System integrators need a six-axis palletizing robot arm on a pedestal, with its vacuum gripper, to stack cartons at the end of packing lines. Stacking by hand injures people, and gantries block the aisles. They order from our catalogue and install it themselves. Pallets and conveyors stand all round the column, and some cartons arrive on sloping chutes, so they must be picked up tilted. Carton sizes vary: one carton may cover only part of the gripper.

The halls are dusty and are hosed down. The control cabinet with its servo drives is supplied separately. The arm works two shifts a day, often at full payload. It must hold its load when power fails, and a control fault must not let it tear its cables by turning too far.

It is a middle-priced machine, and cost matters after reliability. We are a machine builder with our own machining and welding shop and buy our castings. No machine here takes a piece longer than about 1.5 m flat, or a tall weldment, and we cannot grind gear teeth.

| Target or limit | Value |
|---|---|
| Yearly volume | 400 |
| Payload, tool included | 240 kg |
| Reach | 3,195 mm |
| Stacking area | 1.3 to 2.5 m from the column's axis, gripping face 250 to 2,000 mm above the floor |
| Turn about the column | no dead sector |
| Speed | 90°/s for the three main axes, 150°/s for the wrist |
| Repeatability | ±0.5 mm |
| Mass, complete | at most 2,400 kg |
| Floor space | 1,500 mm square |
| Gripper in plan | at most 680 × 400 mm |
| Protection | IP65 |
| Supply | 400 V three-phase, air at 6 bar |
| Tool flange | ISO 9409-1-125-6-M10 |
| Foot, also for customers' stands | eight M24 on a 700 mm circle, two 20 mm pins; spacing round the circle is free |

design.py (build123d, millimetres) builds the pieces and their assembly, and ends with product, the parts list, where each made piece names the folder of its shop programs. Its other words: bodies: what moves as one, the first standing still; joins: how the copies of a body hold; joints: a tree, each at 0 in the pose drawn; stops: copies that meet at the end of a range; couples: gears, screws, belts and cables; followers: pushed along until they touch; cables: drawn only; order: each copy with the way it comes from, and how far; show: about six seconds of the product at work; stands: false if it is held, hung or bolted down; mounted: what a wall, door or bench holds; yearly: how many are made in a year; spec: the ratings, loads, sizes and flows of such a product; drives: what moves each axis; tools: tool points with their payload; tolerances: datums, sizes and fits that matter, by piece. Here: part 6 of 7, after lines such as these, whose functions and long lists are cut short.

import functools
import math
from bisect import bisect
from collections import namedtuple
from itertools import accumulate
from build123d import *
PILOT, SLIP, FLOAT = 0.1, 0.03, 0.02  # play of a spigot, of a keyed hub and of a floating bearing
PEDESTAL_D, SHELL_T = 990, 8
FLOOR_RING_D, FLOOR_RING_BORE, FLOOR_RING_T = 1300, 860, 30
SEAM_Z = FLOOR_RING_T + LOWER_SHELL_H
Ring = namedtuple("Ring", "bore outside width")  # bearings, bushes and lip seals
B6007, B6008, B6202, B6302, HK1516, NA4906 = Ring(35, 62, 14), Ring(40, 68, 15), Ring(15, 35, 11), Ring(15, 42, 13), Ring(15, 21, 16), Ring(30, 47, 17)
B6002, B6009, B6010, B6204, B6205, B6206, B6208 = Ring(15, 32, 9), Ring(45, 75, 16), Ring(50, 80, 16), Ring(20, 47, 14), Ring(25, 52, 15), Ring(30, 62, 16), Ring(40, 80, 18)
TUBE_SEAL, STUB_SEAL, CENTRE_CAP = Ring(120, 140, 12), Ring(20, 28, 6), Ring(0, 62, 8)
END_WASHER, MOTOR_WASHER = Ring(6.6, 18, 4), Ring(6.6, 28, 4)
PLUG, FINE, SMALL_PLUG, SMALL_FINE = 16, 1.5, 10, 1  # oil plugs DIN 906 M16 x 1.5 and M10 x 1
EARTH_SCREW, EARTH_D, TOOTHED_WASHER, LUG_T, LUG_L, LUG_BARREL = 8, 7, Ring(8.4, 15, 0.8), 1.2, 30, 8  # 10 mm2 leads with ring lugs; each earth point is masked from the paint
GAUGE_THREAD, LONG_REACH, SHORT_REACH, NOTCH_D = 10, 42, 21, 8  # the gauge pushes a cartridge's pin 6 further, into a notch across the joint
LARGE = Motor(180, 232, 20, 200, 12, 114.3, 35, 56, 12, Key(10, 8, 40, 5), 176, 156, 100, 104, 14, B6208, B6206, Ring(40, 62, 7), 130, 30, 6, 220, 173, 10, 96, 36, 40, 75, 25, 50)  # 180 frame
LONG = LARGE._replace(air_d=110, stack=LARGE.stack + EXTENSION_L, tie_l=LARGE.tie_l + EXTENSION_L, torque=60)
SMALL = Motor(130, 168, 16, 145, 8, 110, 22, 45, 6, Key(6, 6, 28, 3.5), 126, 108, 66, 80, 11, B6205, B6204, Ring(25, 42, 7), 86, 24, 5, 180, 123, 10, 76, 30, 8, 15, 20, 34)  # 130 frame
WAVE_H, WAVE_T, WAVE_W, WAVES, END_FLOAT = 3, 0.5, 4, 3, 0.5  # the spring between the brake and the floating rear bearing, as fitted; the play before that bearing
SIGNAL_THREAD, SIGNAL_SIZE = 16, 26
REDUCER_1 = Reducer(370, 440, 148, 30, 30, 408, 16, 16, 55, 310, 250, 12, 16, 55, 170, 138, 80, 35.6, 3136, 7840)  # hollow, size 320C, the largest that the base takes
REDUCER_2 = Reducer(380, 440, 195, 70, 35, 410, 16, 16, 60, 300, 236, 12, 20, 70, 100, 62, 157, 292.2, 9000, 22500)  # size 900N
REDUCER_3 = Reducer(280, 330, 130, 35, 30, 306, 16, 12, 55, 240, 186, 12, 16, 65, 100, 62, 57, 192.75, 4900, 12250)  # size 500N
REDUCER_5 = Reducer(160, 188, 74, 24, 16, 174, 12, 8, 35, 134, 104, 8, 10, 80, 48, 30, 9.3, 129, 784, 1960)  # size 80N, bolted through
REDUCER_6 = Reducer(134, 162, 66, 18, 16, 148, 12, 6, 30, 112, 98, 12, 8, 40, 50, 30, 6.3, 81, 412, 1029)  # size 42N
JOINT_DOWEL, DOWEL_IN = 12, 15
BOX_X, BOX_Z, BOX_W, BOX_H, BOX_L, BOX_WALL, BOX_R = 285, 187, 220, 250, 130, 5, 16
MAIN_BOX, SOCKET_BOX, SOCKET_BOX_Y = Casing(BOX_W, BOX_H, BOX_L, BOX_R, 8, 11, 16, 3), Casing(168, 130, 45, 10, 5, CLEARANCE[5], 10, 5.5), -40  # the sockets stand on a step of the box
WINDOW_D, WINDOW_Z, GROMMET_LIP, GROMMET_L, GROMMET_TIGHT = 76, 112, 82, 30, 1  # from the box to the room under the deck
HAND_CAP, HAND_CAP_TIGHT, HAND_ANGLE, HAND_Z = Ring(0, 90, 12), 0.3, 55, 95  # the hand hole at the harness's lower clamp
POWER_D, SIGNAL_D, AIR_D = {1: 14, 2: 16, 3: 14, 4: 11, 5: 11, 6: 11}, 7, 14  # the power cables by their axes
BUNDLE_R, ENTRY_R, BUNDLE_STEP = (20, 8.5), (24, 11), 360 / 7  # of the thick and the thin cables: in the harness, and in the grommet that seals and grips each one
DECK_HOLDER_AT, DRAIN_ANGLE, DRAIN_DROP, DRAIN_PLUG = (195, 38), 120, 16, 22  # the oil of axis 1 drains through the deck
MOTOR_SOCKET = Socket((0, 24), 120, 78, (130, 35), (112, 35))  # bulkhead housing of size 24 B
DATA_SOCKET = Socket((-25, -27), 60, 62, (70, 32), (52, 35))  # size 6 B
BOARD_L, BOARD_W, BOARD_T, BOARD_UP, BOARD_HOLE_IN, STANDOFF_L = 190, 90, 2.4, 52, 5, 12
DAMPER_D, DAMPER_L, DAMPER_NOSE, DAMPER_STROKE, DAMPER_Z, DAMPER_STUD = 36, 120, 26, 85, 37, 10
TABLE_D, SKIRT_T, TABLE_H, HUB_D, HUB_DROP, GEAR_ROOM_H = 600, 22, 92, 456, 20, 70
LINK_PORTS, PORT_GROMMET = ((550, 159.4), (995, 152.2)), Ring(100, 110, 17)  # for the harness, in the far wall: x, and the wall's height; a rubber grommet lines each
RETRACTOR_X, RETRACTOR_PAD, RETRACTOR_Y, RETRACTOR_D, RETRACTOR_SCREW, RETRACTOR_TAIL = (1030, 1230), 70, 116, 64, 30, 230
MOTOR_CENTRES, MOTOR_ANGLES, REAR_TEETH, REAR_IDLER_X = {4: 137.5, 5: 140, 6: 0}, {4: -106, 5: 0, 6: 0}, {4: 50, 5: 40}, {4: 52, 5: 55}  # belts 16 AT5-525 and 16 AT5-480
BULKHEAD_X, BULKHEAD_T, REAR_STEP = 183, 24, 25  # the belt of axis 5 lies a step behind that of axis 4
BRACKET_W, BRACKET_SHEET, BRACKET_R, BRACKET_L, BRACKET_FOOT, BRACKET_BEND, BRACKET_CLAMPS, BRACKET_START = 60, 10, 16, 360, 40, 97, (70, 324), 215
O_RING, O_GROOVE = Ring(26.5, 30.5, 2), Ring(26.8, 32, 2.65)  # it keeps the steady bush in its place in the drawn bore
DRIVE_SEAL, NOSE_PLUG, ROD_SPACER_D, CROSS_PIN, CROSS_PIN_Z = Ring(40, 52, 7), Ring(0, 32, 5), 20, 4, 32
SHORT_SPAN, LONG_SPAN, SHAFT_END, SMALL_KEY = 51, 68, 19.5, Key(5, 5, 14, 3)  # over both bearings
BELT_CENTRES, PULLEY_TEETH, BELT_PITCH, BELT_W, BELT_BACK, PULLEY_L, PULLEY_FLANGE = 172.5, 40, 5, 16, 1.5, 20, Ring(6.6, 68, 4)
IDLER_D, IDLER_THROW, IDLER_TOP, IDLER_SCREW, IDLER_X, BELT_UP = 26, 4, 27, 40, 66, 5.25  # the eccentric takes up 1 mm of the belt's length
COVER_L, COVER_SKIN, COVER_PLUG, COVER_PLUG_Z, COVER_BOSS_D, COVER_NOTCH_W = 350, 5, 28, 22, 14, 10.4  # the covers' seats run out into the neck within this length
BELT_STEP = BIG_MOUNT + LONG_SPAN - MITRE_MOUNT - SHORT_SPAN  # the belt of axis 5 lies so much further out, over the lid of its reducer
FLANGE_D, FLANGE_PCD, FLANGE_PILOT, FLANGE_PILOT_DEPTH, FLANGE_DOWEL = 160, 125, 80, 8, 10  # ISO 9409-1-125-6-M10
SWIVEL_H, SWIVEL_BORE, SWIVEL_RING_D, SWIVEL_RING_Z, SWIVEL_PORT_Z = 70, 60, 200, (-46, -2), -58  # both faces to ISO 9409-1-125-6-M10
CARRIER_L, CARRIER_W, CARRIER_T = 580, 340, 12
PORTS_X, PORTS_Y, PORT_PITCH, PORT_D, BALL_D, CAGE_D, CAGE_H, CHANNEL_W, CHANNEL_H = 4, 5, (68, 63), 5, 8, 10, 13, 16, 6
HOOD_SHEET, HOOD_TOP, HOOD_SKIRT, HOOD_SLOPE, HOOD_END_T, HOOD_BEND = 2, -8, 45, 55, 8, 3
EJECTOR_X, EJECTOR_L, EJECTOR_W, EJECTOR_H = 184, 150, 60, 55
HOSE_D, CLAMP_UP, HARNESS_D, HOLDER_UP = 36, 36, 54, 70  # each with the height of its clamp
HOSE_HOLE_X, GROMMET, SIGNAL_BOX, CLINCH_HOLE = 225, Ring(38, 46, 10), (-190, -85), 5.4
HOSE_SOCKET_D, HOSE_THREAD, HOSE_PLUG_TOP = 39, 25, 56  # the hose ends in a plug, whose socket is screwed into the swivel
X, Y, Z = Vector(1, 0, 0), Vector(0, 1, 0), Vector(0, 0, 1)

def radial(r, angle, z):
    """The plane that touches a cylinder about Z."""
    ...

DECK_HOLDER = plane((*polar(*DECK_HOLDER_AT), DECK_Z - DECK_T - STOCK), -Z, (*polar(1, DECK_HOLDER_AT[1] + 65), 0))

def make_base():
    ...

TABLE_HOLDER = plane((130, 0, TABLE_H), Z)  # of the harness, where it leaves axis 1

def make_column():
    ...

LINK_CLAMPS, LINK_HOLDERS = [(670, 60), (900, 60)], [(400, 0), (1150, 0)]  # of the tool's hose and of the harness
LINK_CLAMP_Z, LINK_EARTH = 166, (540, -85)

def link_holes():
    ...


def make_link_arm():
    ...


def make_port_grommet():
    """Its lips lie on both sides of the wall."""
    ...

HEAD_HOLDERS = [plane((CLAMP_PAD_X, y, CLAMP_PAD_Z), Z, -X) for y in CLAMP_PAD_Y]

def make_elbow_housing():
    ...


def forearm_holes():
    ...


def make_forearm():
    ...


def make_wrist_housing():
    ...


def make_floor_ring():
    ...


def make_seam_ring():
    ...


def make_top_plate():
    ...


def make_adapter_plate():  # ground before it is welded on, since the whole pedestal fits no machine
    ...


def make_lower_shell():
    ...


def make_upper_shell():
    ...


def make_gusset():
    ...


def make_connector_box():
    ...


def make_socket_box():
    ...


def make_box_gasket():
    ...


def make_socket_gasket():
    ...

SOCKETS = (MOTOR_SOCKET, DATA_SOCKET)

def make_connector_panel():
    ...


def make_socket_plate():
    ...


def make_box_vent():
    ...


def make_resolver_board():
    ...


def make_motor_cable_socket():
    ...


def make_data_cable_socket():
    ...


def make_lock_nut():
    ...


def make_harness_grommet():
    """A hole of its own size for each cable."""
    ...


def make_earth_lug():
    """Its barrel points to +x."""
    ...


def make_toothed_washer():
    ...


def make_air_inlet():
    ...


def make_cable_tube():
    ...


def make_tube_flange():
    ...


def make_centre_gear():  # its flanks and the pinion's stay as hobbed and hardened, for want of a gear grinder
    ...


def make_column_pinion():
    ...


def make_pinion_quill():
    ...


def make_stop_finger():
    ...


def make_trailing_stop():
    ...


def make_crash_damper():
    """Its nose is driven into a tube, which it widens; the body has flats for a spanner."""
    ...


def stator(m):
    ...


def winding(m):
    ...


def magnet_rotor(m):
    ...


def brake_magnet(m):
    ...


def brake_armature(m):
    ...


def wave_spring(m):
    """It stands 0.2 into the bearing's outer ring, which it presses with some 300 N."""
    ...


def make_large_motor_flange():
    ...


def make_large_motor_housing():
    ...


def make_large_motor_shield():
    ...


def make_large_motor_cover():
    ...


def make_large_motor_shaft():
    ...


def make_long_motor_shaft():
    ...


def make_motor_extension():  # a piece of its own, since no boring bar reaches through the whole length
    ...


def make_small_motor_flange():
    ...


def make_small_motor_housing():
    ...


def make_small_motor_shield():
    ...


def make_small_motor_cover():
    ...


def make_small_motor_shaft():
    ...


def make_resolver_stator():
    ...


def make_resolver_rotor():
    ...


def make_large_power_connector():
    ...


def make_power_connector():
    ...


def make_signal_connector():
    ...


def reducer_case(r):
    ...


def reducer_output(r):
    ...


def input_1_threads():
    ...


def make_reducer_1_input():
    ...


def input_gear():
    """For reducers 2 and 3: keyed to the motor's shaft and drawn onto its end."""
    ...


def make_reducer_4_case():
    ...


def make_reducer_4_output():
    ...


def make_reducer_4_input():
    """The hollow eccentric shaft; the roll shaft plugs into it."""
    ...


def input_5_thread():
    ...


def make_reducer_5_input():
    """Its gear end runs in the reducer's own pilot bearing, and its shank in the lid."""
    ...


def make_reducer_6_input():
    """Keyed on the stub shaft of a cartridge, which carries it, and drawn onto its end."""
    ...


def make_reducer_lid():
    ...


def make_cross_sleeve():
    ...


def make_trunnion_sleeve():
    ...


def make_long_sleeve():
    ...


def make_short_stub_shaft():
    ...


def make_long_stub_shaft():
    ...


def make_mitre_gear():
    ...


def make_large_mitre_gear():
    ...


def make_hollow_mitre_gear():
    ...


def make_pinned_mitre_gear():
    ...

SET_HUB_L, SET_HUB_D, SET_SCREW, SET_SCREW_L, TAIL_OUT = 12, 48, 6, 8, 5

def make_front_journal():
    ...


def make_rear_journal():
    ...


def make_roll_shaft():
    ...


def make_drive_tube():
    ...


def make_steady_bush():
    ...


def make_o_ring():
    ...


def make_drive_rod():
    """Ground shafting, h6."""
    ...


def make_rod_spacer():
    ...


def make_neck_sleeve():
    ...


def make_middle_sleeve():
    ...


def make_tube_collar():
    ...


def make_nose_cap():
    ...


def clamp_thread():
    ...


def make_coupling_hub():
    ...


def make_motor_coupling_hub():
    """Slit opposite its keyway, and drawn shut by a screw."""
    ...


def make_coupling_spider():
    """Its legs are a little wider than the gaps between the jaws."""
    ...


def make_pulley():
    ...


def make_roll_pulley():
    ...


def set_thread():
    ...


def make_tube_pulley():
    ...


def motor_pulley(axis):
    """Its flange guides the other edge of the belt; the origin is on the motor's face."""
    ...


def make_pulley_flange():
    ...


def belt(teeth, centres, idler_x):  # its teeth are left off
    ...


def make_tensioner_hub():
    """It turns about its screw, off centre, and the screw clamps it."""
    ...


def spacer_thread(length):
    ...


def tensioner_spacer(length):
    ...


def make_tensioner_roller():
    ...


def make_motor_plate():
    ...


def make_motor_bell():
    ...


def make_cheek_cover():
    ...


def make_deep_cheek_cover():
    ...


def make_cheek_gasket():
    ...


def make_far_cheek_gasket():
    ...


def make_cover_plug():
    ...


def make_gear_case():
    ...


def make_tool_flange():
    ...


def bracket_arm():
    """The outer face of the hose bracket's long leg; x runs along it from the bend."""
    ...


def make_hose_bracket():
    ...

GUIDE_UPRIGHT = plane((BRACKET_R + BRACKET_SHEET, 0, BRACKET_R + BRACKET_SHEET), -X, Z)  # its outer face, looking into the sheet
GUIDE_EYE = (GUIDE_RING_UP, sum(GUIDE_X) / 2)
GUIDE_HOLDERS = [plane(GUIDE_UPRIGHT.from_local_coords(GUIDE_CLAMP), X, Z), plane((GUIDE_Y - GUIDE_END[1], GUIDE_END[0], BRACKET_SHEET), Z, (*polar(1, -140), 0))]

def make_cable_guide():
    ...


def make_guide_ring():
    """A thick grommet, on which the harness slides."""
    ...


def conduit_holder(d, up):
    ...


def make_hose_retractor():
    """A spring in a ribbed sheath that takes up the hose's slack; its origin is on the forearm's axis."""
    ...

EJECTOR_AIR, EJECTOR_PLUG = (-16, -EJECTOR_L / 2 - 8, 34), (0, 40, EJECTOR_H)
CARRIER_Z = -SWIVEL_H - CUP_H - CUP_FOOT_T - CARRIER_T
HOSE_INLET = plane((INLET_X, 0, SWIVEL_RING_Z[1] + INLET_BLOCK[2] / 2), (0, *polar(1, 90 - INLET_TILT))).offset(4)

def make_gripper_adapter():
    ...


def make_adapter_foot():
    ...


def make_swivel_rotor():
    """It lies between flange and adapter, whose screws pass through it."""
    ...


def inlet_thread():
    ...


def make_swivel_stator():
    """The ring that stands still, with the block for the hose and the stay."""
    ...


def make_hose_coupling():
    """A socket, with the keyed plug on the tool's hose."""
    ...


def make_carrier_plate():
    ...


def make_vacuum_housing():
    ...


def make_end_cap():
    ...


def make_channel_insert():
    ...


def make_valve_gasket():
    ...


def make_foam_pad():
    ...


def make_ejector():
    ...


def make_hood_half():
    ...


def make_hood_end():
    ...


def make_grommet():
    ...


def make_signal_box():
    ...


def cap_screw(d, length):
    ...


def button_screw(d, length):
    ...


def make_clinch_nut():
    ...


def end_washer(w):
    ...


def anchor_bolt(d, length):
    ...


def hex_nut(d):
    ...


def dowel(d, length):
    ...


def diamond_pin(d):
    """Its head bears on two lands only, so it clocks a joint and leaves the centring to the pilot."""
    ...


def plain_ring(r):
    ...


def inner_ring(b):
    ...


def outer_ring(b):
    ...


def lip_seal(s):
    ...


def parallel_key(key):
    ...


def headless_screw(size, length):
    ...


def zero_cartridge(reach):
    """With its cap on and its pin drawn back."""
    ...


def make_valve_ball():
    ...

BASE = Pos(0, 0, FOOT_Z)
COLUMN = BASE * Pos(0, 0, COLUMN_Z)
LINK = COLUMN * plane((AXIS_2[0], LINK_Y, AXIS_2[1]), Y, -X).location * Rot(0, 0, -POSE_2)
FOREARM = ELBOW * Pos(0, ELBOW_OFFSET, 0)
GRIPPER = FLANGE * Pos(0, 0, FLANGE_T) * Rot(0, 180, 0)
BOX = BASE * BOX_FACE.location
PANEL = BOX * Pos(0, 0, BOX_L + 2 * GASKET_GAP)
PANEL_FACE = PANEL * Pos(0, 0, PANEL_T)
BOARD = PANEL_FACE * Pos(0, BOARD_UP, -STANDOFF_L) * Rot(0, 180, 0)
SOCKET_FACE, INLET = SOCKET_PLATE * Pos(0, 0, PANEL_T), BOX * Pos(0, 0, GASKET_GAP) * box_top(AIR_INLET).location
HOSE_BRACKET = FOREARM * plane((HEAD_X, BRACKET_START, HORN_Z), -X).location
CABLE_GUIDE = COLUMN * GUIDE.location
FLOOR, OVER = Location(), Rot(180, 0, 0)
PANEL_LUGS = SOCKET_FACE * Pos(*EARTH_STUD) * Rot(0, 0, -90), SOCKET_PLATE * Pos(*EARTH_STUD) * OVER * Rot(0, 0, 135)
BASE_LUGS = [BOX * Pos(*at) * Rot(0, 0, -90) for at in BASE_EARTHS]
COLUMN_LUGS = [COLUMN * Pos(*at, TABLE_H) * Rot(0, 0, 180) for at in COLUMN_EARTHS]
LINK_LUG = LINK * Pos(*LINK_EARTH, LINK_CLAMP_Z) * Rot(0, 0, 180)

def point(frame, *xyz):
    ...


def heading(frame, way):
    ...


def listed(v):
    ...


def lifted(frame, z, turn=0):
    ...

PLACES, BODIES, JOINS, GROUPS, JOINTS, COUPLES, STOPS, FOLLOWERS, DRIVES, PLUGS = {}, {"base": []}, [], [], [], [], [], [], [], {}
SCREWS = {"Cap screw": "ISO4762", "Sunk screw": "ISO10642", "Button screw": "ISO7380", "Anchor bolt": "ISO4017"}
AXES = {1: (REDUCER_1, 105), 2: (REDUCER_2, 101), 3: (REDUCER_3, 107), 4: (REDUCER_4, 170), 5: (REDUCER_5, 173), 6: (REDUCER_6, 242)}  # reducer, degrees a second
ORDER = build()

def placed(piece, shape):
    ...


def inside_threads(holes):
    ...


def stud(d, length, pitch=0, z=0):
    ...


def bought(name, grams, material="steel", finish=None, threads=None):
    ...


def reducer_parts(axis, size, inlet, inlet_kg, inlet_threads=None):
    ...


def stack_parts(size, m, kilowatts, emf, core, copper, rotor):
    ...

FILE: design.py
def motor_parts(size, m, kilowatts, emf, share):
    brake = f"permanent-magnet holding brake {m.brake_d}, 24 V {m.brake} Nm"
    return {**stack_parts(size, m, kilowatts, emf, 6100 * share, 3600 * share, 4700 * share), f"{size} brake magnet": bought(brake, 1100 * share), f"{size} brake armature": bought(brake, 480 * share),
            f"{size} wave spring": {**bought(f"wave spring for a ball bearing of {m.rear.outside}, 300 N at {WAVE_H}", m.rear.outside / 22, "spring steel", "blackened steel"), "flexible": True},
            f"{size} shaft seal": bought(f"lip seal DIN 3760 {m.seal.bore} x {m.seal.outside} x {m.seal.width}", 14 * share, "rubber FKM", "black rubber")}


def bearing_parts(size, grams=0, kind="sealed ball bearing"):
    return {f"Bearing {size} {ring} ring": bought(f"{kind} {size}", grams * share) if grams else {"bought": f"BEARING {size}"} for ring, share in (("inner", 0.35), ("outer", 0.65))}


SWIVEL = "rotary feed-through ISO 9409-1-125-6-M10 with a sprung stay, endless, air 10 bar and a slip ring of 12 ways 24 V 2 A"
TENSIONER = "eccentric belt tensioner, toothed roller 26 on sealed bearings"
BOUGHT = {
    **reducer_parts(1, "320C", "input", 4.2, inside_threads(input_1_threads())), **reducer_parts(2, "900N", "input gear", 1.7), **reducer_parts(3, "500N", "input gear", 1.7),
    **reducer_parts(4, "200H", "input", 1), **reducer_parts(5, "80N", "input", 0.3, inside_threads(input_5_thread())), **reducer_parts(6, "42N", "input", 0.35),
    **motor_parts("Large", LARGE, 7, 100, 1), **stack_parts("Long", LONG, 11, 75, 11300, 4600, 11900), **motor_parts("Small", SMALL, 2, 97, 0.38),
    "Resolver stator": bought("resolver size 21, 7 V 10 kHz", 130), "Resolver rotor": bought("resolver size 21, 7 V 10 kHz", 80),
    "Large power connector": bought("angled M40 power connector with keyed plug, 630 V 70 A", 480, "zinc", "nickel", stud(LARGE.plug_thread, 8, FINE)),
    "Power connector": bought("angled M23 power connector with keyed plug, 630 V 30 A", 190, "zinc", "nickel", stud(SMALL.plug_thread, 8, FINE)),
    "Signal connector": bought("angled M17 signal connector with keyed plug, 12 poles", 90, "zinc", "nickel", stud(SIGNAL_THREAD, 8, FINE)),
    **bearing_parts("6002"), **bearing_parts("6202"), **bearing_parts("6302", 82), **bearing_parts("6204"), **bearing_parts("6205"), **bearing_parts("6009", 250), **bearing_parts("6206", 200), **bearing_parts("6208", 370),
    **bearing_parts("6010", 260), **bearing_parts("6007", 155), **bearing_parts("6008", 190), **bearing_parts("NA4906", 105, "sealed needle roller bearing"),
    "Needle bearing": bought("drawn-cup needle bearing HK1516-2RS, sealed on both sides", 15), "Drive seal": bought("lip seal DIN 3760 40 x 52 x 7", 9, "rubber FKM", "black rubber"),
    "Stub shaft seal": bought("lip seal DIN 3760 20 x 28 x 6", 3, "rubber FKM", "black rubber"),
    "Motor coupling hub": bought("clamping hub of a jaw coupling size 19, bore 22 with keyway", 75, "aluminium", threads=inside_threads(clamp_thread())),
    "Coupling hub": bought("steel hub of a jaw coupling size 19, bore 15 with pin hole", 260),
    "Coupling spider": bought("backlash-free spider of a jaw coupling size 19, 64 Shore D, 26 Nm", 7, "TPU", "green plastic"),
    "Mitre gear": bought("hardened mitre gear, module 2, 22 teeth, bore 15 with keyway", 85), "Pinned mitre gear": bought("hardened mitre gear, module 2, 22 teeth, bore 15 with pin hole", 85),
    "Large mitre gear": bought("hardened mitre gear, module 2, 32 teeth, bore 15 with keyway", 420), "Hollow mitre gear": bought("hardened mitre gear, module 2, 32 teeth, bore 35 with keyway", 300),
    "Pulley": bought("toothed pulley AT5, 40 teeth, bore 15 with keyway", 410), "Roll pulley": bought("toothed pulley AT5, 50 teeth, bore 60 with keyway", 280),
    "Tube pulley": bought("toothed pulley AT5, 40 teeth, bore 30 with keyway and hub", 460, threads=inside_threads(set_thread())),
    **{f"Motor pulley {axis}": bought(f"toothed pulley AT5, {teeth} teeth, bore 22 with keyway and hub", 5 * teeth, "aluminium") for axis, teeth in REAR_TEETH.items()},
    **{name: bought(f"toothed belt {BELT_W} AT5-{2 * centres + teeth * BELT_PITCH:g}, polyurethane with reinforced steel cords", 30, "TPU", "black rubber")
       for name, centres, teeth in (("Belt", BELT_CENTRES, PULLEY_TEETH), *((f"Motor belt {axis}", MOTOR_CENTRES[axis], teeth) for axis, teeth in REAR_TEETH.items()))},
    **{name: bought(f"hexagon spacer stud M6 x {length}, 17 across flats", 1.9 * length, threads=stud(6, 12) + inside_threads(spacer_thread(length))) for name, length in (("Tensioner spacer", BELT_STEP), ("Short tensioner spacer", REAR_STEP))},
    "Tensioner hub": bought(TENSIONER, 45), "Tensioner roller": bought(TENSIONER, 45),  # its teeth are left off
    "End washer": bought("countersunk end washer M6 x 18", 6), "Motor washer": bought("countersunk end washer M6 x 28", 17),
    "Earth nut": {"bought": f"ISO4032 M{EARTH_SCREW}"}, "Bush O ring": {"bought": f"ORING {O_RING.bore}x{O_RING.width}"},
    "Earth lug": bought(f"ring lug DIN 46234, 10 mm2 for M{EARTH_SCREW}, tinned", 4, "copper", "nickel"), "Toothed washer": bought(f"toothed washer DIN 6797 A for M{EARTH_SCREW}", 0.7, finish="zinc steel"),
    "Set screw": bought(f"set screw ISO 4029 M{SET_SCREW} x {SET_SCREW_L}", 1.2, finish="blackened steel", threads=stud(SET_SCREW, SET_SCREW_L)),
    "Washer M24": {"bought": "ISO7089 M24"}, "Standoff": {"bought": f"STANDOFF M3x{STANDOFF_L}"}, "Clinch nut": {"bought": "CLINCH M4"},
    **{f"Key {k.w}x{k.h}x{k.length}": bought(f"parallel key DIN 6885 A {k.w} x {k.h} x {k.length}", k.w * k.h * k.length * 0.0075) for k in (LARGE.key, SMALL.key, SMALL_KEY)},
    "Tube seal": bought("lip seal DIN 3760 120 x 140 x 12", 70, "rubber FKM", "black rubber"), "Sealing cap": bought("sealing cap 62 x 8", 30, "rubber NBR", "black rubber"),
    "Nose plug": bought("sealing cap 32 x 5", 7, "rubber NBR", "black rubber"), "Harness clamp": bought("harness holder 54 with rubber insert and M10 stud", 150, "PA6", "black plastic", stud(10, 10)),
    "Oil plug": bought("magnetic oil plug DIN 906 M16 x 1.5", 13, finish="zinc steel", threads=stud(PLUG, 10, FINE)),
    "Drain plug": bought("magnetic oil plug DIN 906 M22 x 1.5", 24, finish="zinc steel", threads=stud(DRAIN_PLUG, 10, FINE)),
    "Small oil plug": bought("magnetic oil plug DIN 906 M10 x 1", 4, finish="zinc steel", threads=stud(SMALL_PLUG, 8, SMALL_FINE)),
    **{name: bought(f"gauge cartridge M10 with sprung pin and cap, reach {reach}", 22 + reach / 3, finish="zinc steel", threads=stud(GAUGE_THREAD, 8)) for name, reach in (("Zero cartridge", LONG_REACH), ("Short zero cartridge", SHORT_REACH))},
    "Cover plug": bought(f"blanking plug {COVER_PLUG}", 4, "rubber NBR", "black rubber"),
    "Guide ring": bought("guide grommet 80 x 96 x 10 with a wide bead", 190, "rubber EPDM", "grey rubber"), "Box vent": bought("pressure-equalising vent M16 x 1.5, IP67", 45, "brass C360", "nickel", stud(PLUG, 8, FINE)),
    "Crash damper": bought(f"single-use crash damper {DAMPER_D} x {DAMPER_L} with M{DAMPER_STUD} stud, 120 kN over {DAMPER_STROKE} mm, 10.2 kJ", 520, finish="zinc steel", threads=stud(DAMPER_STUD, 15)),
    "Hand hole cap": bought("sealing cap 90 x 12, steel with a rubber skin", 85, "rubber NBR", "black rubber"), "Port grommet": bought("grommet 100 x 110 x 17", 55, "rubber EPDM", "black rubber"),
    "Hose coupling": bought("keyed coupling for conduit NW 36, air 10 bar and 12 poles 24 V, with M25 x 1.5 thread", 190, "aluminium", "black paint", stud(HOSE_THREAD, 10, FINE)),
    "Swivel rotor": bought(SWIVEL, 3300, "aluminium"), "Swivel stator": bought(SWIVEL, 1700, "aluminium", "black paint", inside_threads(inlet_thread())),
    "Hose clamp": bought("conduit holder NW 36 with M10 stud", 70, "PA6", "black plastic", stud(10, 10)), "Hose retractor": bought("spring retractor for conduit NW 36", 1200, "PA6", "black plastic"),
    "Motor cable socket": bought("heavy-duty connector size 24 B with keyed hood, 500 V, 9 poles 70 A and 24 poles 16 A", 850, "aluminium A380", "grey paint"),
    "Data cable socket": bought("heavy-duty connector size 6 B with keyed hood, 24 poles", 320, "aluminium A380", "grey paint"),
    "Air inlet": bought("bulkhead air coupling M16 x 1.5, 10 bar", 60, "brass C360", "nickel", stud(PLUG, 16, FINE)),
    "Lock nut": bought("thin nut ISO 8675 M16 x 1.5", 14, finish="zinc steel", threads=[{"male": False, "d": PLUG, "pitch": FINE, "from": [0, 0, 8], "to": [0, 0, 0]}]),
    "Ejector": bought("multi-stage vacuum ejector, 700 l/min, with a 24 V suction valve that is open without current, a 24 V blow-off valve that is shut without it, vacuum switch and silencer, 6 bar", 600, "PA6-GF30", "black plastic"),
    "Signal box": bought("junction box for two ejectors, 24 V", 220, "PA6-GF30", "black plastic"),
    "Valve ball": {**bought(f"acetal ball {BALL_D}", 0.4, "acetal (POM)", "white plastic"), "rattles": True}, "Grommet": bought("grommet 38 x 46 x 2", 12, "rubber EPDM", "black rubber"),
    "Harness grommet": bought("slit cable entry insert 76 x 30 for fifteen cables, IP65, with strain relief", 130, "rubber EPDM", "black rubber"),
    **{f"Diamond pin {d}": bought(f"hardened diamond locating pin {d} m6 x {2 * DOWEL_IN}", 0.15 * d * d) for d in (8, JOINT_DOWEL)},
    **{name: {"bought": "ISO2338 " + name.split()[1]} for name in PLACES if name.startswith("Dowel")},
    **{name: {"bought": f"{norm} {name.split()[2]}"} for name in PLACES for kind, norm in SCREWS.items() if name.startswith(kind)},
}
PLANNED_THREADS = {"Link arm": inside_threads(link_holes()), "Forearm": inside_threads(forearm_holes())}

# ================================================================ Cables; a route is a list of (body, point, direction)
def via(body, frame, at, way):
    return body, point(frame, *at), heading(frame, way)


def strand(route, r, angle):
    """One cable of a bundle, at a radius from the route."""
    side, before, out = Y.cross(route[0][2]).normalized(), route[0][2], []
    for body, at, way in route:
        if before.cross(way).length > 1e-6:
            side = side.rotate(Axis((0, 0, 0), before.cross(way)), before.get_angle(way))
        before = way
        out.append((body, at + side.rotate(Axis((0, 0, 0), way), angle) * r, way))
    return out


def harness(route, thin, k):
    """The k-th thick or thin cable of the harness, from the connector box on."""
    return strand(ENTRY, ENTRY_R[thin], BUNDLE_STEP * k) + strand(route, BUNDLE_R[thin], BUNDLE_STEP * k)


def cable(d, route, finish="black rubber"):
    return {"d": d, "finish": finish, "through": [[body, listed(at), listed(way)] for body, at, way in route]}


def clamped(body, place):
    return [via(body, place, (x, 0, HOLDER_UP), X) for x in (-15, 15)]


ENTRY = [via("base", BASE, (x, 0, WINDOW_Z), -X) for x in (BOX_X + 10, BOX_X - GROMMET_L - 5)]
# Between its clamps the harness hangs in a loop into the pedestal, and rises through the tube: 1,600 long, so the 185 degrees of axis 1 twist it by 115 a metre, where its cables bear 180.
TRUNK = [*clamped("base", BASE * DECK_HOLDER.location), via("base", BASE, (95, 192, -15), (-0.4, 0.1, -0.9)), via("base", BASE, (70, 185, -300), -Z), via("base", BASE, (35, 92, -400), (-0.35, -0.93, 0)),
         via("base", BASE, (0, 0, -300), Z), via("base", BASE, (0, 0, 150), Z), via("column", COLUMN, (0, 0, TABLE_H - 15), Z)]
TO_COLUMN = clamped("column", COLUMN * TABLE_HOLDER.location)
UP_GUIDE, BEYOND_LINK = (clamped("column", CABLE_GUIDE * on.location) for on in GUIDE_HOLDERS)
TO_MOTOR_1 = [*TO_COLUMN, via("column", COLUMN, (238, 28, 235), (0.45, 0.25, 0.85)), *UP_GUIDE]
TO_MOTOR_2 = [*TO_COLUMN, via("column", COLUMN, (245, -85, 155), (0.1, -1, -0.1)), via("column", COLUMN, (245, -240, 130), (-0.1, -1, -0.15)), via("column", COLUMN, (140, -325, 130), (-1, 0, 0.25)), via("column", COLUMN, (0, -315, 170), (-1, 0.35, 0.2))]
# The cables to the arm pass the guide's ring and cross the link arm's plane behind its hub, under all that it sweeps. Their loop lies beyond it and passes over axis 2, so its length hardly changes.
# The loops over shoulder and elbow are wrapped in a braided sleeve, which is left off
SHOULDER_LOOP = [*TO_COLUMN, *(via("column", CABLE_GUIDE * GUIDE_UPRIGHT.location, (*GUIDE_EYE, z), Z) for z in (-16, 16)), via("column", COLUMN, (262, 300, 185), (-0.25, 1, -0.1)), *BEYOND_LINK,
                 via("column", COLUMN, (50, 550, 205), (-0.9, 0.35, 0.3)), via("column", COLUMN, (-170, 590, 325), (-0.85, -0.1, 0.5)), via("link arm", LINK, (210, 0, 300), (1, 0, -0.55)),
                 *clamped("link arm", LINK * Pos(*LINK_HOLDERS[0], LINK_CLAMP_Z))]

THROUGH_LINK = [via("link arm", LINK, (LINK_PORTS[0][0], 0, 152), (0.6, 0, -0.8)), via("link arm", LINK, (680, 0, 85), X), via("link arm", LINK, (870, 0, 80), X), via("link arm", LINK, (LINK_PORTS[1][0], 0, 144), (0.6, 0, 0.8)),
                *clamped("link arm", LINK * Pos(*LINK_HOLDERS[1], LINK_CLAMP_Z))]
# The loop passes over axis 3, and comes down to the elbow housing in the one sector that the link arm doesn't sweep.
ELBOW_LOOP = [via("link arm", LINK, (1300, 0, 300), (0.75, 0, 0.65)), via("link arm", LINK, (1420, -30, 430), (0.3, -0.85, 0.45)), via("elbow", FOREARM, (250, -75, 590), (0.85, 0.3, -0.4)),
              via("elbow", FOREARM, (505, 25, 330), (0.1, 0.1, -1)), *clamped("elbow", FOREARM * HEAD_HOLDERS[1].location), via("elbow", FOREARM, (280, 50, 150), (-1, 0.25, -0.1)), via("elbow", FOREARM, (100, 130, 140), (-1, 0.5, -0.1))]


def loop(*points):
    return [via("elbow", FOREARM, at, way) for at, way in points]


BRANCHES = {1: TO_MOTOR_1, 2: TO_MOTOR_2,
            3: loop(((-110, 205, 95), (-1, 0, -0.35)), ((-265, 110, -50), (-0.25, -0.6, -0.75)), ((-225, -40, -200), (0.55, -0.65, -0.5))),
            4: loop(((-90, 160, 110), (-1, 0, -0.3)), ((-205, 135, -30), (0, 0, -1)), ((-150, 150, -185), (0.85, 0, -0.5))),
            5: loop(((-80, 125, 125), (-1, -0.1, -0.2)), ((-245, 50, 30), (-0.1, -0.4, -0.9)), ((-160, 25, -80), (1, 0, -0.05))),
            6: loop(((-40, 200, 115), (-1, -0.1, -0.2)))}
BOARD_SOCKETS = {axis: (-65 + 26 * k, -36) for k, axis in enumerate(AXES)}  # of the resolvers, on the board
BOARD_SUPPLY, BOARD_PLUG_H = (-65, 36), 9


def from_socket(socket, x):
    """Out of a socket's back, and through the panel's window under the board."""
    return [via("base", SOCKET_FACE, (socket.at[0] + x, socket.at[1], -18), -Z), via("base", PANEL, (socket.at[0] + x, socket.at[1] + SOCKET_BOX_Y, -5), -Z)]


def motor_cables():
    cables = []
    for k, axis in enumerate(AXES):
        starts = [from_socket(MOTOR_SOCKET, 17 * (k - 2.5)), [via("base", BOARD, (*BOARD_SOCKETS[axis], BOARD_PLUG_H), Z)]]
        for d, start, thin, plug, finish in zip((POWER_D[axis], SIGNAL_D), starts, (False, True), PLUGS[axis], ("black rubber", "dark grey rubber")):
            route = harness(TRUNK + (SHOULDER_LOOP + THROUGH_LINK + ELBOW_LOOP if axis > 2 else []) + BRANCHES[axis], thin, k)
            cables.append(cable(d, [*start, *route, plug], finish))
    return cables


def tool_cables():
    """Air and signals: bare as far as the link arm, then in one conduit to the gripper. The retractor pays out the 150 mm that half a turn of axis 4 takes."""
    z, arm = LINK_CLAMP_Z + CLAMP_UP, HOSE_BRACKET * bracket_arm().location
    conduit = [via("link arm", LINK, (LINK_CLAMPS[0][0] - 40, LINK_CLAMPS[0][1], z), X), via("link arm", LINK, (LINK_CLAMPS[1][0] + 20, LINK_CLAMPS[1][1], z), X), via("link arm", LINK, (1200, 75, z + 20), (1, 0.05, 0.15)),
               via("link arm", LINK, (1470, 20, 290), (0.4, -0.9, 0.1)), via("elbow", FOREARM, (250, -105, 490), (0.95, 0.2, -0.2)), via("elbow", FOREARM, (500, -45, 290), (0.1, 0.05, -1)),
               *(via("elbow", FOREARM * HEAD_HOLDERS[0].location, (x, 0, CLAMP_UP), X) for x in (-15, 15)), via("elbow", FOREARM, (-120, -50, 145), (-1, -0.05, 0)), via("elbow", FOREARM, (-315, 50, 20), (-0.25, 0.75, -0.6)),
               via("elbow", arm, (BRACKET_CLAMPS[1] + 15, 0, CLAMP_UP), -X), via("elbow", arm, (BRACKET_CLAMPS[0] - 15, 0, CLAMP_UP), -X), via("elbow", FOREARM, (200, 272, -90), (1, -0.3, 0.2)),
               via("elbow", FOREARM, (470, 155, -20), (1, -0.2, 0.15)), via("forearm", FOREARM, (RETRACTOR_X[0] - RETRACTOR_TAIL - 10, RETRACTOR_Y, 0), X), via("forearm", FOREARM, (RETRACTOR_X[1] + 60, RETRACTOR_Y, 0), X),
               via("forearm", FOREARM, (1350, 118, 120), (0, -0.1, 1)), via("forearm", FOREARM, (1335, -10, 255), (0.15, -1, 0)), via("wrist", GRIPPER, (180, 150, 225), (0.15, -0.35, -0.92)),
               via("wrist", GRIPPER * HOSE_INLET.location, (0, 0, HOSE_PLUG_TOP), -Z)]
    air, signal = (harness(TRUNK + SHOULDER_LOOP, thin, len(AXES)) + [via("link arm", LINK, (LINK_CLAMPS[0][0] - 40, LINK_CLAMPS[0][1] + y, z), X)] for thin, y in ((False, 5), (True, -8)))
    return [cable(AIR_D, [via("base", INLET, (0, 0, -16), -Z), via("base", BOX, (-50, -10, 78), (0.3, -1, -0.1)), *air], "blue plastic"), cable(SIGNAL_D, [*from_socket(DATA_SOCKET, 8), *signal]), cable(HOSE_D, conduit)]


def gripper_lines():
    """Under the hood: air from the swivel to both ejectors, its cable to the junction box, and a lead from there to each ejector."""
    def at(spot, way, frame=GRIPPER):
        return via("flange", frame, spot, way)

    def port(angle, way, frame=GRIPPER):
        return at((0, 0, 0), way, frame * radial(FLANGE_D / 2, angle, SWIVEL_PORT_Z).location)

    sides = [lifted(GRIPPER, 0, turn) for turn in (0, 180)]
    right, left = ejectors = [side * Pos(EJECTOR_X, 0, CARRIER_Z + CARRIER_T) for side in sides]
    box, hole = GRIPPER * Pos(*SIGNAL_BOX, HOOD_TOP), -HOSE_HOLE_X
    leave = [[at((x, 35, 40 + z), Y, box), at((hole + 20 + x, y - 10, HOOD_TOP + 34 + z), (-0.6, 0.6, -0.5)), at((hole + x, y, HOOD_TOP), -Z)] for x, y, z in ((0, 6, 3), (-5, -4, -4), (5, -4, -4))]
    air = [cable(8, [port(-60, Z, side), at((105, -130, -74), (1, -0.3, -0.2), side), at((146, -124, -81), (0.85, 0.5, 0), side), at(EJECTOR_AIR, Y, ejector)], "blue plastic") for side, ejector in zip(sides, ejectors)]
    return [*air, cable(SIGNAL_D, [*leave[0], at((hole + 35, 6, -43), X), port(180, -Z)]),
            cable(4, [*leave[1], at((hole + 15, -22, -32), (0.75, -0.65, -0.1)), at(EJECTOR_PLUG, -Z, left)]),
            cable(4, [*leave[2], at((hole + 35, -18, -30), (0.85, -0.5, 0)), at((-90, -95, -35), (0.85, -0.5, 0)), at((0, -115, -35), X), at((170, -62, -24), (0.9, 0.4, 0)), at((206, 0, -24), Y), at(EJECTOR_PLUG, -Z, right)])]


def lug_end(body, place, way):
    return via(body, place, (LUG_L, 0, TOOTHED_WASHER.width + LUG_BARREL / 2 + 0.2), way)


def earth_leads():
    """From the panel's stud to the base, and on across axes 1 and 2 in the middle of the harness."""
    to_base = [lug_end("base", PANEL_LUGS[1], X), via("base", PANEL, (22, -85, 0), (0.3, 0.05, -1)), via("base", BOX, (75, -80, 50), (0, 0.2, -1)), lug_end("base", BASE_LUGS[0], -X)]
    to_column = [lug_end("base", BASE_LUGS[1], X), via("base", BOX, (-66, -70, 36), (0.4, -0.25, 0.9)), via("base", BOX, (-30, -75, 64), X), *ENTRY, *TRUNK,
                 via("column", COLUMN, (14, -28, 132), (0.6, -0.8, 0)), lug_end("column", COLUMN_LUGS[0], -X)]
    to_link = [lug_end("column", COLUMN_LUGS[1], X), via("column", COLUMN, (28, 30, 132), (0.1, -0.45, 0.9)), *SHOULDER_LOOP, via("link arm", LINK, (465, -45, 202), (0.45, -0.7, -0.55)), lug_end("link arm", LINK_LUG, -X)]
    return [cable(EARTH_D, route, "green plastic") for route in (to_base, to_column, to_link)]


def supply_cables():
    cables = [cable(SIGNAL_D, [*from_socket(DATA_SOCKET, -8), via("base", PANEL_FACE, (20, 15, -85), (0.5, 1, 0)), via("base", BOARD, (*BOARD_SUPPLY, BOARD_PLUG_H), -Z)], "dark grey rubber")]
    starts = [[via("base", SOCKET_FACE, (*socket.at, socket.height), Z)] for socket in SOCKETS] + [[lug_end("base", PANEL_LUGS[0], X)]]
    starts.append([via("base", INLET, (0, 0, 28), Z), via("base", BOX, (-85, 190, 135), Z), via("base", BOX, (-100, 100, 200), -Y)])  # the air hose
    for start, at, d, out, angle in zip(starts, ((0, -10), (-40, -72), (14, -95), (-110, -20)), (28, 18, EARTH_D, 12), (675, 640, 570, 590), (-41, -45, -38, -48)):
        side, r = lifted(FLOOR, 0, angle), PEDESTAL_D / 2 + 25
        drop = [via("base", BASE, (out, at[0] - 20, BOX_Z + at[1] - 170), (-0.05, -0.3, -1)), via("base", side, (r, 0, SEAM_Z - 30), (0, -0.2, -1)), via("base", side, (r, 0, 220), -Z),
                via("base", side, (FLOOR_RING_D / 2, 0, FLOOR_RING_T + d), (1, 0, -0.3)), via("base", side, (FLOOR_RING_D / 2 + 260, 0, d / 2), X)]
        cables.append(cable(d, [*start, *drop], "grey rubber"))
    return cables


CABLES = motor_cables() + tool_cables() + gripper_lines() + earth_leads() + supply_cables()

if __name__ == "__main__":
    assembly = Compound(children=[
        *placed("Floor ring", make_floor_ring()),  # Floor ring
        *placed("Lower shell", make_lower_shell()),  # Lower shell
        *placed("Gusset", make_gusset()),  # Gusset
        *placed("Seam ring", make_seam_ring()),  # Seam ring
        *placed("Upper shell", make_upper_shell()),  # Upper shell
        *placed("Top plate", make_top_plate()),  # Top plate
        *placed("Adapter plate", make_adapter_plate()),  # Adapter plate
        *placed("Reducer 1 case", reducer_case(REDUCER_1)),  # Reducer 1 case
        *placed("Reducer 1 output", reducer_output(REDUCER_1)),  # Reducer 1 output
        *placed("Reducer 1 input", make_reducer_1_input()),  # Reducer 1 input
        *placed("Diamond pin 12", diamond_pin(JOINT_DOWEL)),  # Diamond pin 12
        *placed("Centre gear", make_centre_gear()),  # Centre gear
        *placed("Column", make_column()),  # Column
        *placed("Tube seal", lip_seal(TUBE_SEAL)),  # Tube seal
        *placed("Stop finger", make_stop_finger()),  # Stop finger
        *placed("Base", make_base()),  # Base
        *placed("Trailing stop", make_trailing_stop()),  # Trailing stop
        *placed("Crash damper", make_crash_damper()),  # Crash damper
        *placed("Cable tube", make_cable_tube()),  # Cable tube
        *placed("Tube flange", make_tube_flange()),  # Tube flange
        *placed("Harness clamp", conduit_holder(HARNESS_D, HOLDER_UP)),  # Harness clamp
        *placed("Washer M24", plain_ring(Ring(25, 44, 4))),  # Washer M24
        *placed("Anchor bolt M24x70", anchor_bolt(24, 70)),  # Anchor bolt M24x70
        *placed("Zero cartridge", zero_cartridge(LONG_REACH)),  # Zero cartridge
        *placed("Drain plug", headless_screw(DRAIN_PLUG, 10)),  # Drain plug
        *placed("Hand hole cap", plain_ring(HAND_CAP._replace(outside=HAND_CAP.outside + HAND_CAP_TIGHT))),  # Hand hole cap
        *placed("Large motor shaft", make_large_motor_shaft()),  # Large motor shaft
        *placed("Large magnet rotor", magnet_rotor(LARGE)),  # Large magnet rotor
        *placed("Bearing 6208 inner ring", inner_ring(B6208)),  # Bearing 6208 inner ring
        *placed("Bearing 6208 outer ring", outer_ring(B6208)),  # Bearing 6208 outer ring
        *placed("Large motor housing", make_large_motor_housing()),  # Large motor housing
        *placed("Large stator core", stator(LARGE)),  # Large stator core
        *placed("Large stator winding", winding(LARGE)),  # Large stator winding
        *placed("Large motor shield", make_large_motor_shield()),  # Large motor shield
        *placed("Large motor flange", make_large_motor_flange()),  # Large motor flange
        *placed("Large shaft seal", lip_seal(LARGE.seal)),  # Large shaft seal
        *placed("Bearing 6206 inner ring", inner_ring(B6206)),  # Bearing 6206 inner ring
        *placed("Bearing 6206 outer ring", outer_ring(B6206)),  # Bearing 6206 outer ring
        *placed("Large wave spring", wave_spring(LARGE)),  # Large wave spring
        *placed("Large brake magnet", brake_magnet(LARGE)),  # Large brake magnet
        *placed("Large brake armature", brake_armature(LARGE)),  # Large brake armature
        *placed("Resolver rotor", make_resolver_rotor()),  # Resolver rotor
        *placed("Large motor cover", make_large_motor_cover()),  # Large motor cover
        *placed("Resolver stator", make_resolver_stator()),  # Resolver stator
        *placed("Large through bolt", cap_screw(LARGE.tie, LARGE.tie_l)),  # Large through bolt
        *placed("Large power connector", make_large_power_connector()),  # Large power connector
        *placed("Signal connector", make_signal_connector()),  # Signal connector
        *placed("Key 10x8x40", parallel_key(LARGE.key)),  # Key 10x8x40
        *placed("Column pinion", make_column_pinion()),  # Column pinion
        *placed("Bearing 6010 inner ring", inner_ring(B6010)),  # Bearing 6010 inner ring
        *placed("Bearing 6010 outer ring", outer_ring(B6010)),  # Bearing 6010 outer ring
        *placed("Pinion quill", make_pinion_quill()),  # Pinion quill
        *placed("Oil plug", headless_screw(PLUG, 10)),  # Oil plug
        *placed("Toothed washer", make_toothed_washer()),  # Toothed washer
        *placed("Earth lug", make_earth_lug()),  # Earth lug
        *placed("Cable guide", make_cable_guide()),  # Cable guide
        *placed("Guide ring", make_guide_ring()),  # Guide ring
        *placed("Reducer 2 case", reducer_case(REDUCER_2)),  # Reducer 2 case
        *placed("Reducer 2 output", reducer_output(REDUCER_2)),  # Reducer 2 output
        *placed("Sealing cap", plain_ring(CENTRE_CAP)),  # Sealing cap
        *placed("Long motor shaft", make_long_motor_shaft()),  # Long motor shaft
        *placed("Long magnet rotor", magnet_rotor(LONG)),  # Long magnet rotor
        *placed("Long stator core", stator(LONG)),  # Long stator core
        *placed("Long stator winding", winding(LONG)),  # Long stator winding
        *placed("Motor extension", make_motor_extension()),  # Motor extension
        *placed("Long through bolt", cap_screw(LONG.tie, LONG.tie_l)),  # Long through bolt
        *placed("Reducer 2 input gear", input_gear()),  # Reducer 2 input gear
        *placed("Link arm", make_link_arm()),  # Link arm
        *placed("Hose clamp", conduit_holder(HOSE_D, CLAMP_UP)),  # Hose clamp
        *placed("Port grommet", make_port_grommet()),  # Port grommet
        *placed("Elbow housing", make_elbow_housing()),  # Elbow housing
        *placed("Roll shaft", make_roll_shaft()),  # Roll shaft
        *placed("Key 5x5x14", parallel_key(SMALL_KEY)),  # Key 5x5x14
        *placed("Roll pulley", make_roll_pulley()),  # Roll pulley
        *placed("Reducer 4 case", make_reducer_4_case()),  # Reducer 4 case
        *placed("Reducer 4 output", make_reducer_4_output()),  # Reducer 4 output
        *placed("Reducer 4 input", make_reducer_4_input()),  # Reducer 4 input
        *placed("Diamond pin 8", diamond_pin(8)),  # Diamond pin 8
        *placed("Wrist housing", make_wrist_housing()),  # Wrist housing
        *placed("Long stub shaft", make_long_stub_shaft()),  # Long stub shaft
        *placed("Bearing 6202 inner ring", inner_ring(B6202)),  # Bearing 6202 inner ring
        *placed("Bearing 6202 outer ring", outer_ring(B6202)),  # Bearing 6202 outer ring
        *placed("Long sleeve", make_long_sleeve()),  # Long sleeve
        *placed("Stub shaft seal", lip_seal(STUB_SEAL)),  # Stub shaft seal
        *placed("Bearing 6002 inner ring", inner_ring(B6002)),  # Bearing 6002 inner ring
        *placed("Bearing 6002 outer ring", outer_ring(B6002)),  # Bearing 6002 outer ring
        *placed("Mitre gear", make_mitre_gear()),  # Mitre gear
        *placed("End washer", end_washer(END_WASHER)),  # End washer
        *placed("Reducer 6 input", make_reducer_6_input()),  # Reducer 6 input
        *placed("Gear case", make_gear_case()),  # Gear case
        *placed("Short zero cartridge", zero_cartridge(SHORT_REACH)),  # Short zero cartridge
        *placed("Small oil plug", headless_screw(SMALL_PLUG, 8)),  # Small oil plug
        *placed("Reducer 6 case", reducer_case(REDUCER_6)),  # Reducer 6 case
        *placed("Reducer 6 output", reducer_output(REDUCER_6)),  # Reducer 6 output
        *placed("Tool flange", make_tool_flange()),  # Tool flange
        *placed("Forearm", make_forearm()),  # Forearm
        *placed("Neck sleeve", make_neck_sleeve()),  # Neck sleeve
        *placed("Drive seal", lip_seal(DRIVE_SEAL)),  # Drive seal
        *placed("Middle sleeve", make_middle_sleeve()),  # Middle sleeve
        *placed("Bearing 6008 inner ring", inner_ring(B6008)),  # Bearing 6008 inner ring
        *placed("Bearing 6008 outer ring", outer_ring(B6008)),  # Bearing 6008 outer ring
        *placed("Drive tube", make_drive_tube()),  # Drive tube
        *placed("Tube collar", make_tube_collar()),  # Tube collar
        *placed("Steady bush", make_steady_bush()),  # Steady bush
        *placed("Bush O ring", make_o_ring()),  # Bush O ring
        *placed("Front journal", make_front_journal()),  # Front journal
        *placed("Rear journal", make_rear_journal()),  # Rear journal
        *placed("Needle bearing", plain_ring(HK1516._replace(bore=HK1516.bore + SLIP))),  # Needle bearing
        *placed("Bearing 6007 inner ring", inner_ring(B6007)),  # Bearing 6007 inner ring
        *placed("Bearing 6007 outer ring", outer_ring(B6007)),  # Bearing 6007 outer ring
        *placed("Hollow mitre gear", make_hollow_mitre_gear()),  # Hollow mitre gear
        *placed("Drive rod", make_drive_rod()),  # Drive rod
        *placed("Pinned mitre gear", make_pinned_mitre_gear()),  # Pinned mitre gear
        *placed("Rod spacer", make_rod_spacer()),  # Rod spacer
        *placed("Nose cap", make_nose_cap()),  # Nose cap
        *placed("Nose plug", plain_ring(NOSE_PLUG)),  # Nose plug
        *placed("Reducer 5 case", reducer_case(REDUCER_5)),  # Reducer 5 case
        *placed("Reducer 5 output", reducer_output(REDUCER_5)),  # Reducer 5 output
        *placed("Reducer lid", make_reducer_lid()),  # Reducer lid
        *placed("Bearing 6302 inner ring", inner_ring(B6302)),  # Bearing 6302 inner ring
        *placed("Bearing 6302 outer ring", outer_ring(B6302)),  # Bearing 6302 outer ring
        *placed("Reducer 5 input", make_reducer_5_input()),  # Reducer 5 input
        *placed("Short stub shaft", make_short_stub_shaft()),  # Short stub shaft
        *placed("Trunnion sleeve", make_trunnion_sleeve()),  # Trunnion sleeve
        *placed("Bearing 6009 inner ring", inner_ring(B6009)),  # Bearing 6009 inner ring
        *placed("Bearing 6009 outer ring", outer_ring(B6009)),  # Bearing 6009 outer ring
        *placed("Cross sleeve", make_cross_sleeve()),  # Cross sleeve
        *placed("Large mitre gear", make_large_mitre_gear()),  # Large mitre gear
        *placed("Pulley", make_pulley()),  # Pulley
        *placed("Tensioner spacer", tensioner_spacer(BELT_STEP)),  # Tensioner spacer
        *placed("Tensioner hub", make_tensioner_hub()),  # Tensioner hub
        *placed("Tensioner roller", make_tensioner_roller()),  # Tensioner roller
        *placed("Belt", belt(PULLEY_TEETH, BELT_CENTRES, IDLER_X)),  # Belt
        *placed("Pulley flange", make_pulley_flange()),  # Pulley flange
        *placed("Far cheek gasket", make_far_cheek_gasket()),  # Far cheek gasket
        *placed("Deep cheek cover", make_deep_cheek_cover()),  # Deep cheek cover
        *placed("Cheek gasket", make_cheek_gasket()),  # Cheek gasket
        *placed("Cheek cover", make_cheek_cover()),  # Cheek cover
        *placed("Cover plug", make_cover_plug()),  # Cover plug
        *placed("Bearing NA4906 inner ring", inner_ring(NA4906)),  # Bearing NA4906 inner ring
        *placed("Bearing NA4906 outer ring", outer_ring(NA4906)),  # Bearing NA4906 outer ring
        *placed("Tube pulley", make_tube_pulley()),  # Tube pulley
        *placed("Set screw", headless_screw(SET_SCREW, SET_SCREW_L)),  # Set screw
        *placed("Motor belt 4", belt(REAR_TEETH[4], MOTOR_CENTRES[4], REAR_IDLER_X[4])),  # Motor belt 4
        *placed("Short tensioner spacer", tensioner_spacer(REAR_STEP)),  # Short tensioner spacer
        *placed("Motor belt 5", belt(REAR_TEETH[5], MOTOR_CENTRES[5], REAR_IDLER_X[5])),  # Motor belt 5
        *placed("Coupling hub", make_coupling_hub()),  # Coupling hub
        *placed("Coupling spider", make_coupling_spider()),  # Coupling spider
        *placed("Motor plate", make_motor_plate()),  # Motor plate
        *placed("Small motor shaft", make_small_motor_shaft()),  # Small motor shaft
        *placed("Small magnet rotor", magnet_rotor(SMALL)),  # Small magnet rotor
        *placed("Bearing 6205 inner ring", inner_ring(B6205)),  # Bearing 6205 inner ring
        *placed("Bearing 6205 outer ring", outer_ring(B6205)),  # Bearing 6205 outer ring
        *placed("Small motor housing", make_small_motor_housing()),  # Small motor housing
        *placed("Small stator core", stator(SMALL)),  # Small stator core
        *placed("Small stator winding", winding(SMALL)),  # Small stator winding
        *placed("Small motor shield", make_small_motor_shield()),  # Small motor shield
        *placed("Small motor flange", make_small_motor_flange()),  # Small motor flange
        *placed("Small shaft seal", lip_seal(SMALL.seal)),  # Small shaft seal
        *placed("Bearing 6204 inner ring", inner_ring(B6204)),  # Bearing 6204 inner ring
        *placed("Bearing 6204 outer ring", outer_ring(B6204)),  # Bearing 6204 outer ring
        *placed("Small wave spring", wave_spring(SMALL)),  # Small wave spring
        *placed("Small brake magnet", brake_magnet(SMALL)),  # Small brake magnet
        *placed("Small brake armature", brake_armature(SMALL)),  # Small brake armature
        *placed("Small motor cover", make_small_motor_cover()),  # Small motor cover
        *placed("Small through bolt", cap_screw(SMALL.tie, SMALL.tie_l)),  # Small through bolt
        *placed("Power connector", make_power_connector()),  # Power connector
        *placed("Key 6x6x28", parallel_key(SMALL.key)),  # Key 6x6x28
        *placed("Motor pulley 4", motor_pulley(4)),  # Motor pulley 4
        *placed("Motor washer", end_washer(MOTOR_WASHER)),  # Motor washer
        *placed("Motor pulley 5", motor_pulley(5)),  # Motor pulley 5
        *placed("Motor bell", make_motor_bell()),  # Motor bell
        *placed("Motor coupling hub", make_motor_coupling_hub()),  # Motor coupling hub
        *placed("Reducer 3 case", reducer_case(REDUCER_3)),  # Reducer 3 case
        *placed("Reducer 3 output", reducer_output(REDUCER_3)),  # Reducer 3 output
        *placed("Reducer 3 input gear", input_gear()),  # Reducer 3 input gear
        *placed("Hose bracket", make_hose_bracket()),  # Hose bracket
        *placed("Hose retractor", make_hose_retractor()),  # Hose retractor
        *placed("Swivel rotor", make_swivel_rotor()),  # Swivel rotor
        *placed("Swivel stator", make_swivel_stator()),  # Swivel stator
        *placed("Gripper adapter", make_gripper_adapter()),  # Gripper adapter
        *placed("Adapter foot", make_adapter_foot()),  # Adapter foot
        *placed("Carrier plate", make_carrier_plate()),  # Carrier plate
        *placed("Channel insert", make_channel_insert()),  # Channel insert
        *placed("Valve gasket", make_valve_gasket()),  # Valve gasket
        *placed("Valve ball", make_valve_ball()),  # Valve ball
        *placed("Vacuum housing", make_vacuum_housing()),  # Vacuum housing
        *placed("End cap", make_end_cap()),  # End cap
        *placed("Foam pad", make_foam_pad()),  # Foam pad
        *placed("Ejector", make_ejector()),  # Ejector
        *placed("Hood end", make_hood_end()),  # Hood end
        *placed("Hood half", make_hood_half()),  # Hood half
        *placed("Clinch nut", make_clinch_nut()),  # Clinch nut
        *placed("Signal box", make_signal_box()),  # Signal box
        *placed("Grommet", make_grommet()),  # Grommet
        *placed("Hose coupling", make_hose_coupling()),  # Hose coupling
        *placed("Connector panel", make_connector_panel()),  # Connector panel
        *placed("Standoff", plain_ring(Ring(3, 4.2, STANDOFF_L))),  # Standoff
        *placed("Resolver board", make_resolver_board()),  # Resolver board
        *placed("Socket plate", make_socket_plate()),  # Socket plate
        *placed("Motor cable socket", make_motor_cable_socket()),  # Motor cable socket
        *placed("Data cable socket", make_data_cable_socket()),  # Data cable socket
        *placed("Earth nut", hex_nut(EARTH_SCREW)),  # Earth nut
        *placed("Socket gasket", make_socket_gasket()),  # Socket gasket
        *placed("Socket box", make_socket_box()),  # Socket box
        *placed("Connector box", make_connector_box()),  # Connector box
        *placed("Air inlet", make_air_inlet()),  # Air inlet
        *placed("Lock nut", make_lock_nut()),  # Lock nut
        *placed("Box vent", make_box_vent()),  # Box vent
        *placed("Harness grommet", make_harness_grommet()),  # Harness grommet
        *placed("Box gasket", make_box_gasket()),  # Box gasket
        *placed("Button screw M4x10", button_screw(4, 10)),  # Button screw M4x10
        *placed("Cap screw M3x8", cap_screw(3, 8)),  # Cap screw M3x8
        *placed("Cap screw M4x10", cap_screw(4, 10)),  # Cap screw M4x10
        *placed("Cap screw M4x12", cap_screw(4, 12)),  # Cap screw M4x12
        *placed("Cap screw M4x16", cap_screw(4, 16)),  # Cap screw M4x16
        *placed("Cap screw M4x20", cap_screw(4, 20)),  # Cap screw M4x20
        *placed("Cap screw M4x30", cap_screw(4, 30)),  # Cap screw M4x30
        *placed("Cap screw M5x16", cap_screw(5, 16)),  # Cap screw M5x16
        *placed("Cap screw M5x20", cap_screw(5, 20)),  # Cap screw M5x20
        *placed("Cap screw M5x60", cap_screw(5, 60)),  # Cap screw M5x60
        *placed("Cap screw M6x16", cap_screw(6, 16)),  # Cap screw M6x16
        *placed("Cap screw M6x20", cap_screw(6, 20)),  # Cap screw M6x20
        *placed("Cap screw M6x30", cap_screw(6, 30)),  # Cap screw M6x30
        *placed("Cap screw M6x35", cap_screw(6, 35)),  # Cap screw M6x35
        *placed("Cap screw M8x12", cap_screw(8, 12)),  # Cap screw M8x12
        *placed("Cap screw M8x16", cap_screw(8, 16)),  # Cap screw M8x16
        *placed("Cap screw M8x20", cap_screw(8, 20)),  # Cap screw M8x20
        *placed("Cap screw M8x25", cap_screw(8, 25)),  # Cap screw M8x25
        *placed("Cap screw M8x30", cap_screw(8, 30)),  # Cap screw M8x30
        *placed("Cap screw M8x35", cap_screw(8, 35)),  # Cap screw M8x35
        *placed("Cap screw M8x40", cap_screw(8, 40)),  # Cap screw M8x40
        *placed("Cap screw M8x65", cap_screw(8, 65)),  # Cap screw M8x65
        *placed("Cap screw M8x110", cap_screw(8, 110)),  # Cap screw M8x110
        *placed("Cap screw M8x150", cap_screw(8, 150)),  # Cap screw M8x150
        *placed("Cap screw M10x25", cap_screw(10, 25)),  # Cap screw M10x25
        *placed("Cap screw M10x35", cap_screw(10, 35)),  # Cap screw M10x35
        *placed("Cap screw M10x80", cap_screw(10, 80)),  # Cap screw M10x80
        *placed("Cap screw M10x100", cap_screw(10, 100)),  # Cap screw M10x100
        *placed("Cap screw M10x130", cap_screw(10, 130)),  # Cap screw M10x130
        *placed("Cap screw M12x40", cap_screw(12, 40)),  # Cap screw M12x40
        *placed("Cap screw M12x55", cap_screw(12, 55)),  # Cap screw M12x55
        *placed("Cap screw M12x75", cap_screw(12, 75)),  # Cap screw M12x75
        *placed("Cap screw M12x180", cap_screw(12, 180)),  # Cap screw M12x180
        *placed("Cap screw M16x55", cap_screw(16, 55)),  # Cap screw M16x55
        *placed("Cap screw M16x60", cap_screw(16, 60)),  # Cap screw M16x60
        *placed("Cap screw M16x65", cap_screw(16, 65)),  # Cap screw M16x65
        *placed("Cap screw M16x80", cap_screw(16, 80)),  # Cap screw M16x80
        *placed("Cap screw M20x70", cap_screw(20, 70)),  # Cap screw M20x70
        *placed("Dowel 4x28", dowel(4, 28)),  # Dowel 4x28
        *placed("Dowel 4x40", dowel(4, 40)),  # Dowel 4x40
        *placed("Dowel 8x20", dowel(8, 20)),  # Dowel 8x20
        *placed("Dowel 10x20", dowel(10, 20)),  # Dowel 10x20
        *placed("Dowel 20x50", dowel(20, 50)),  # Dowel 20x50
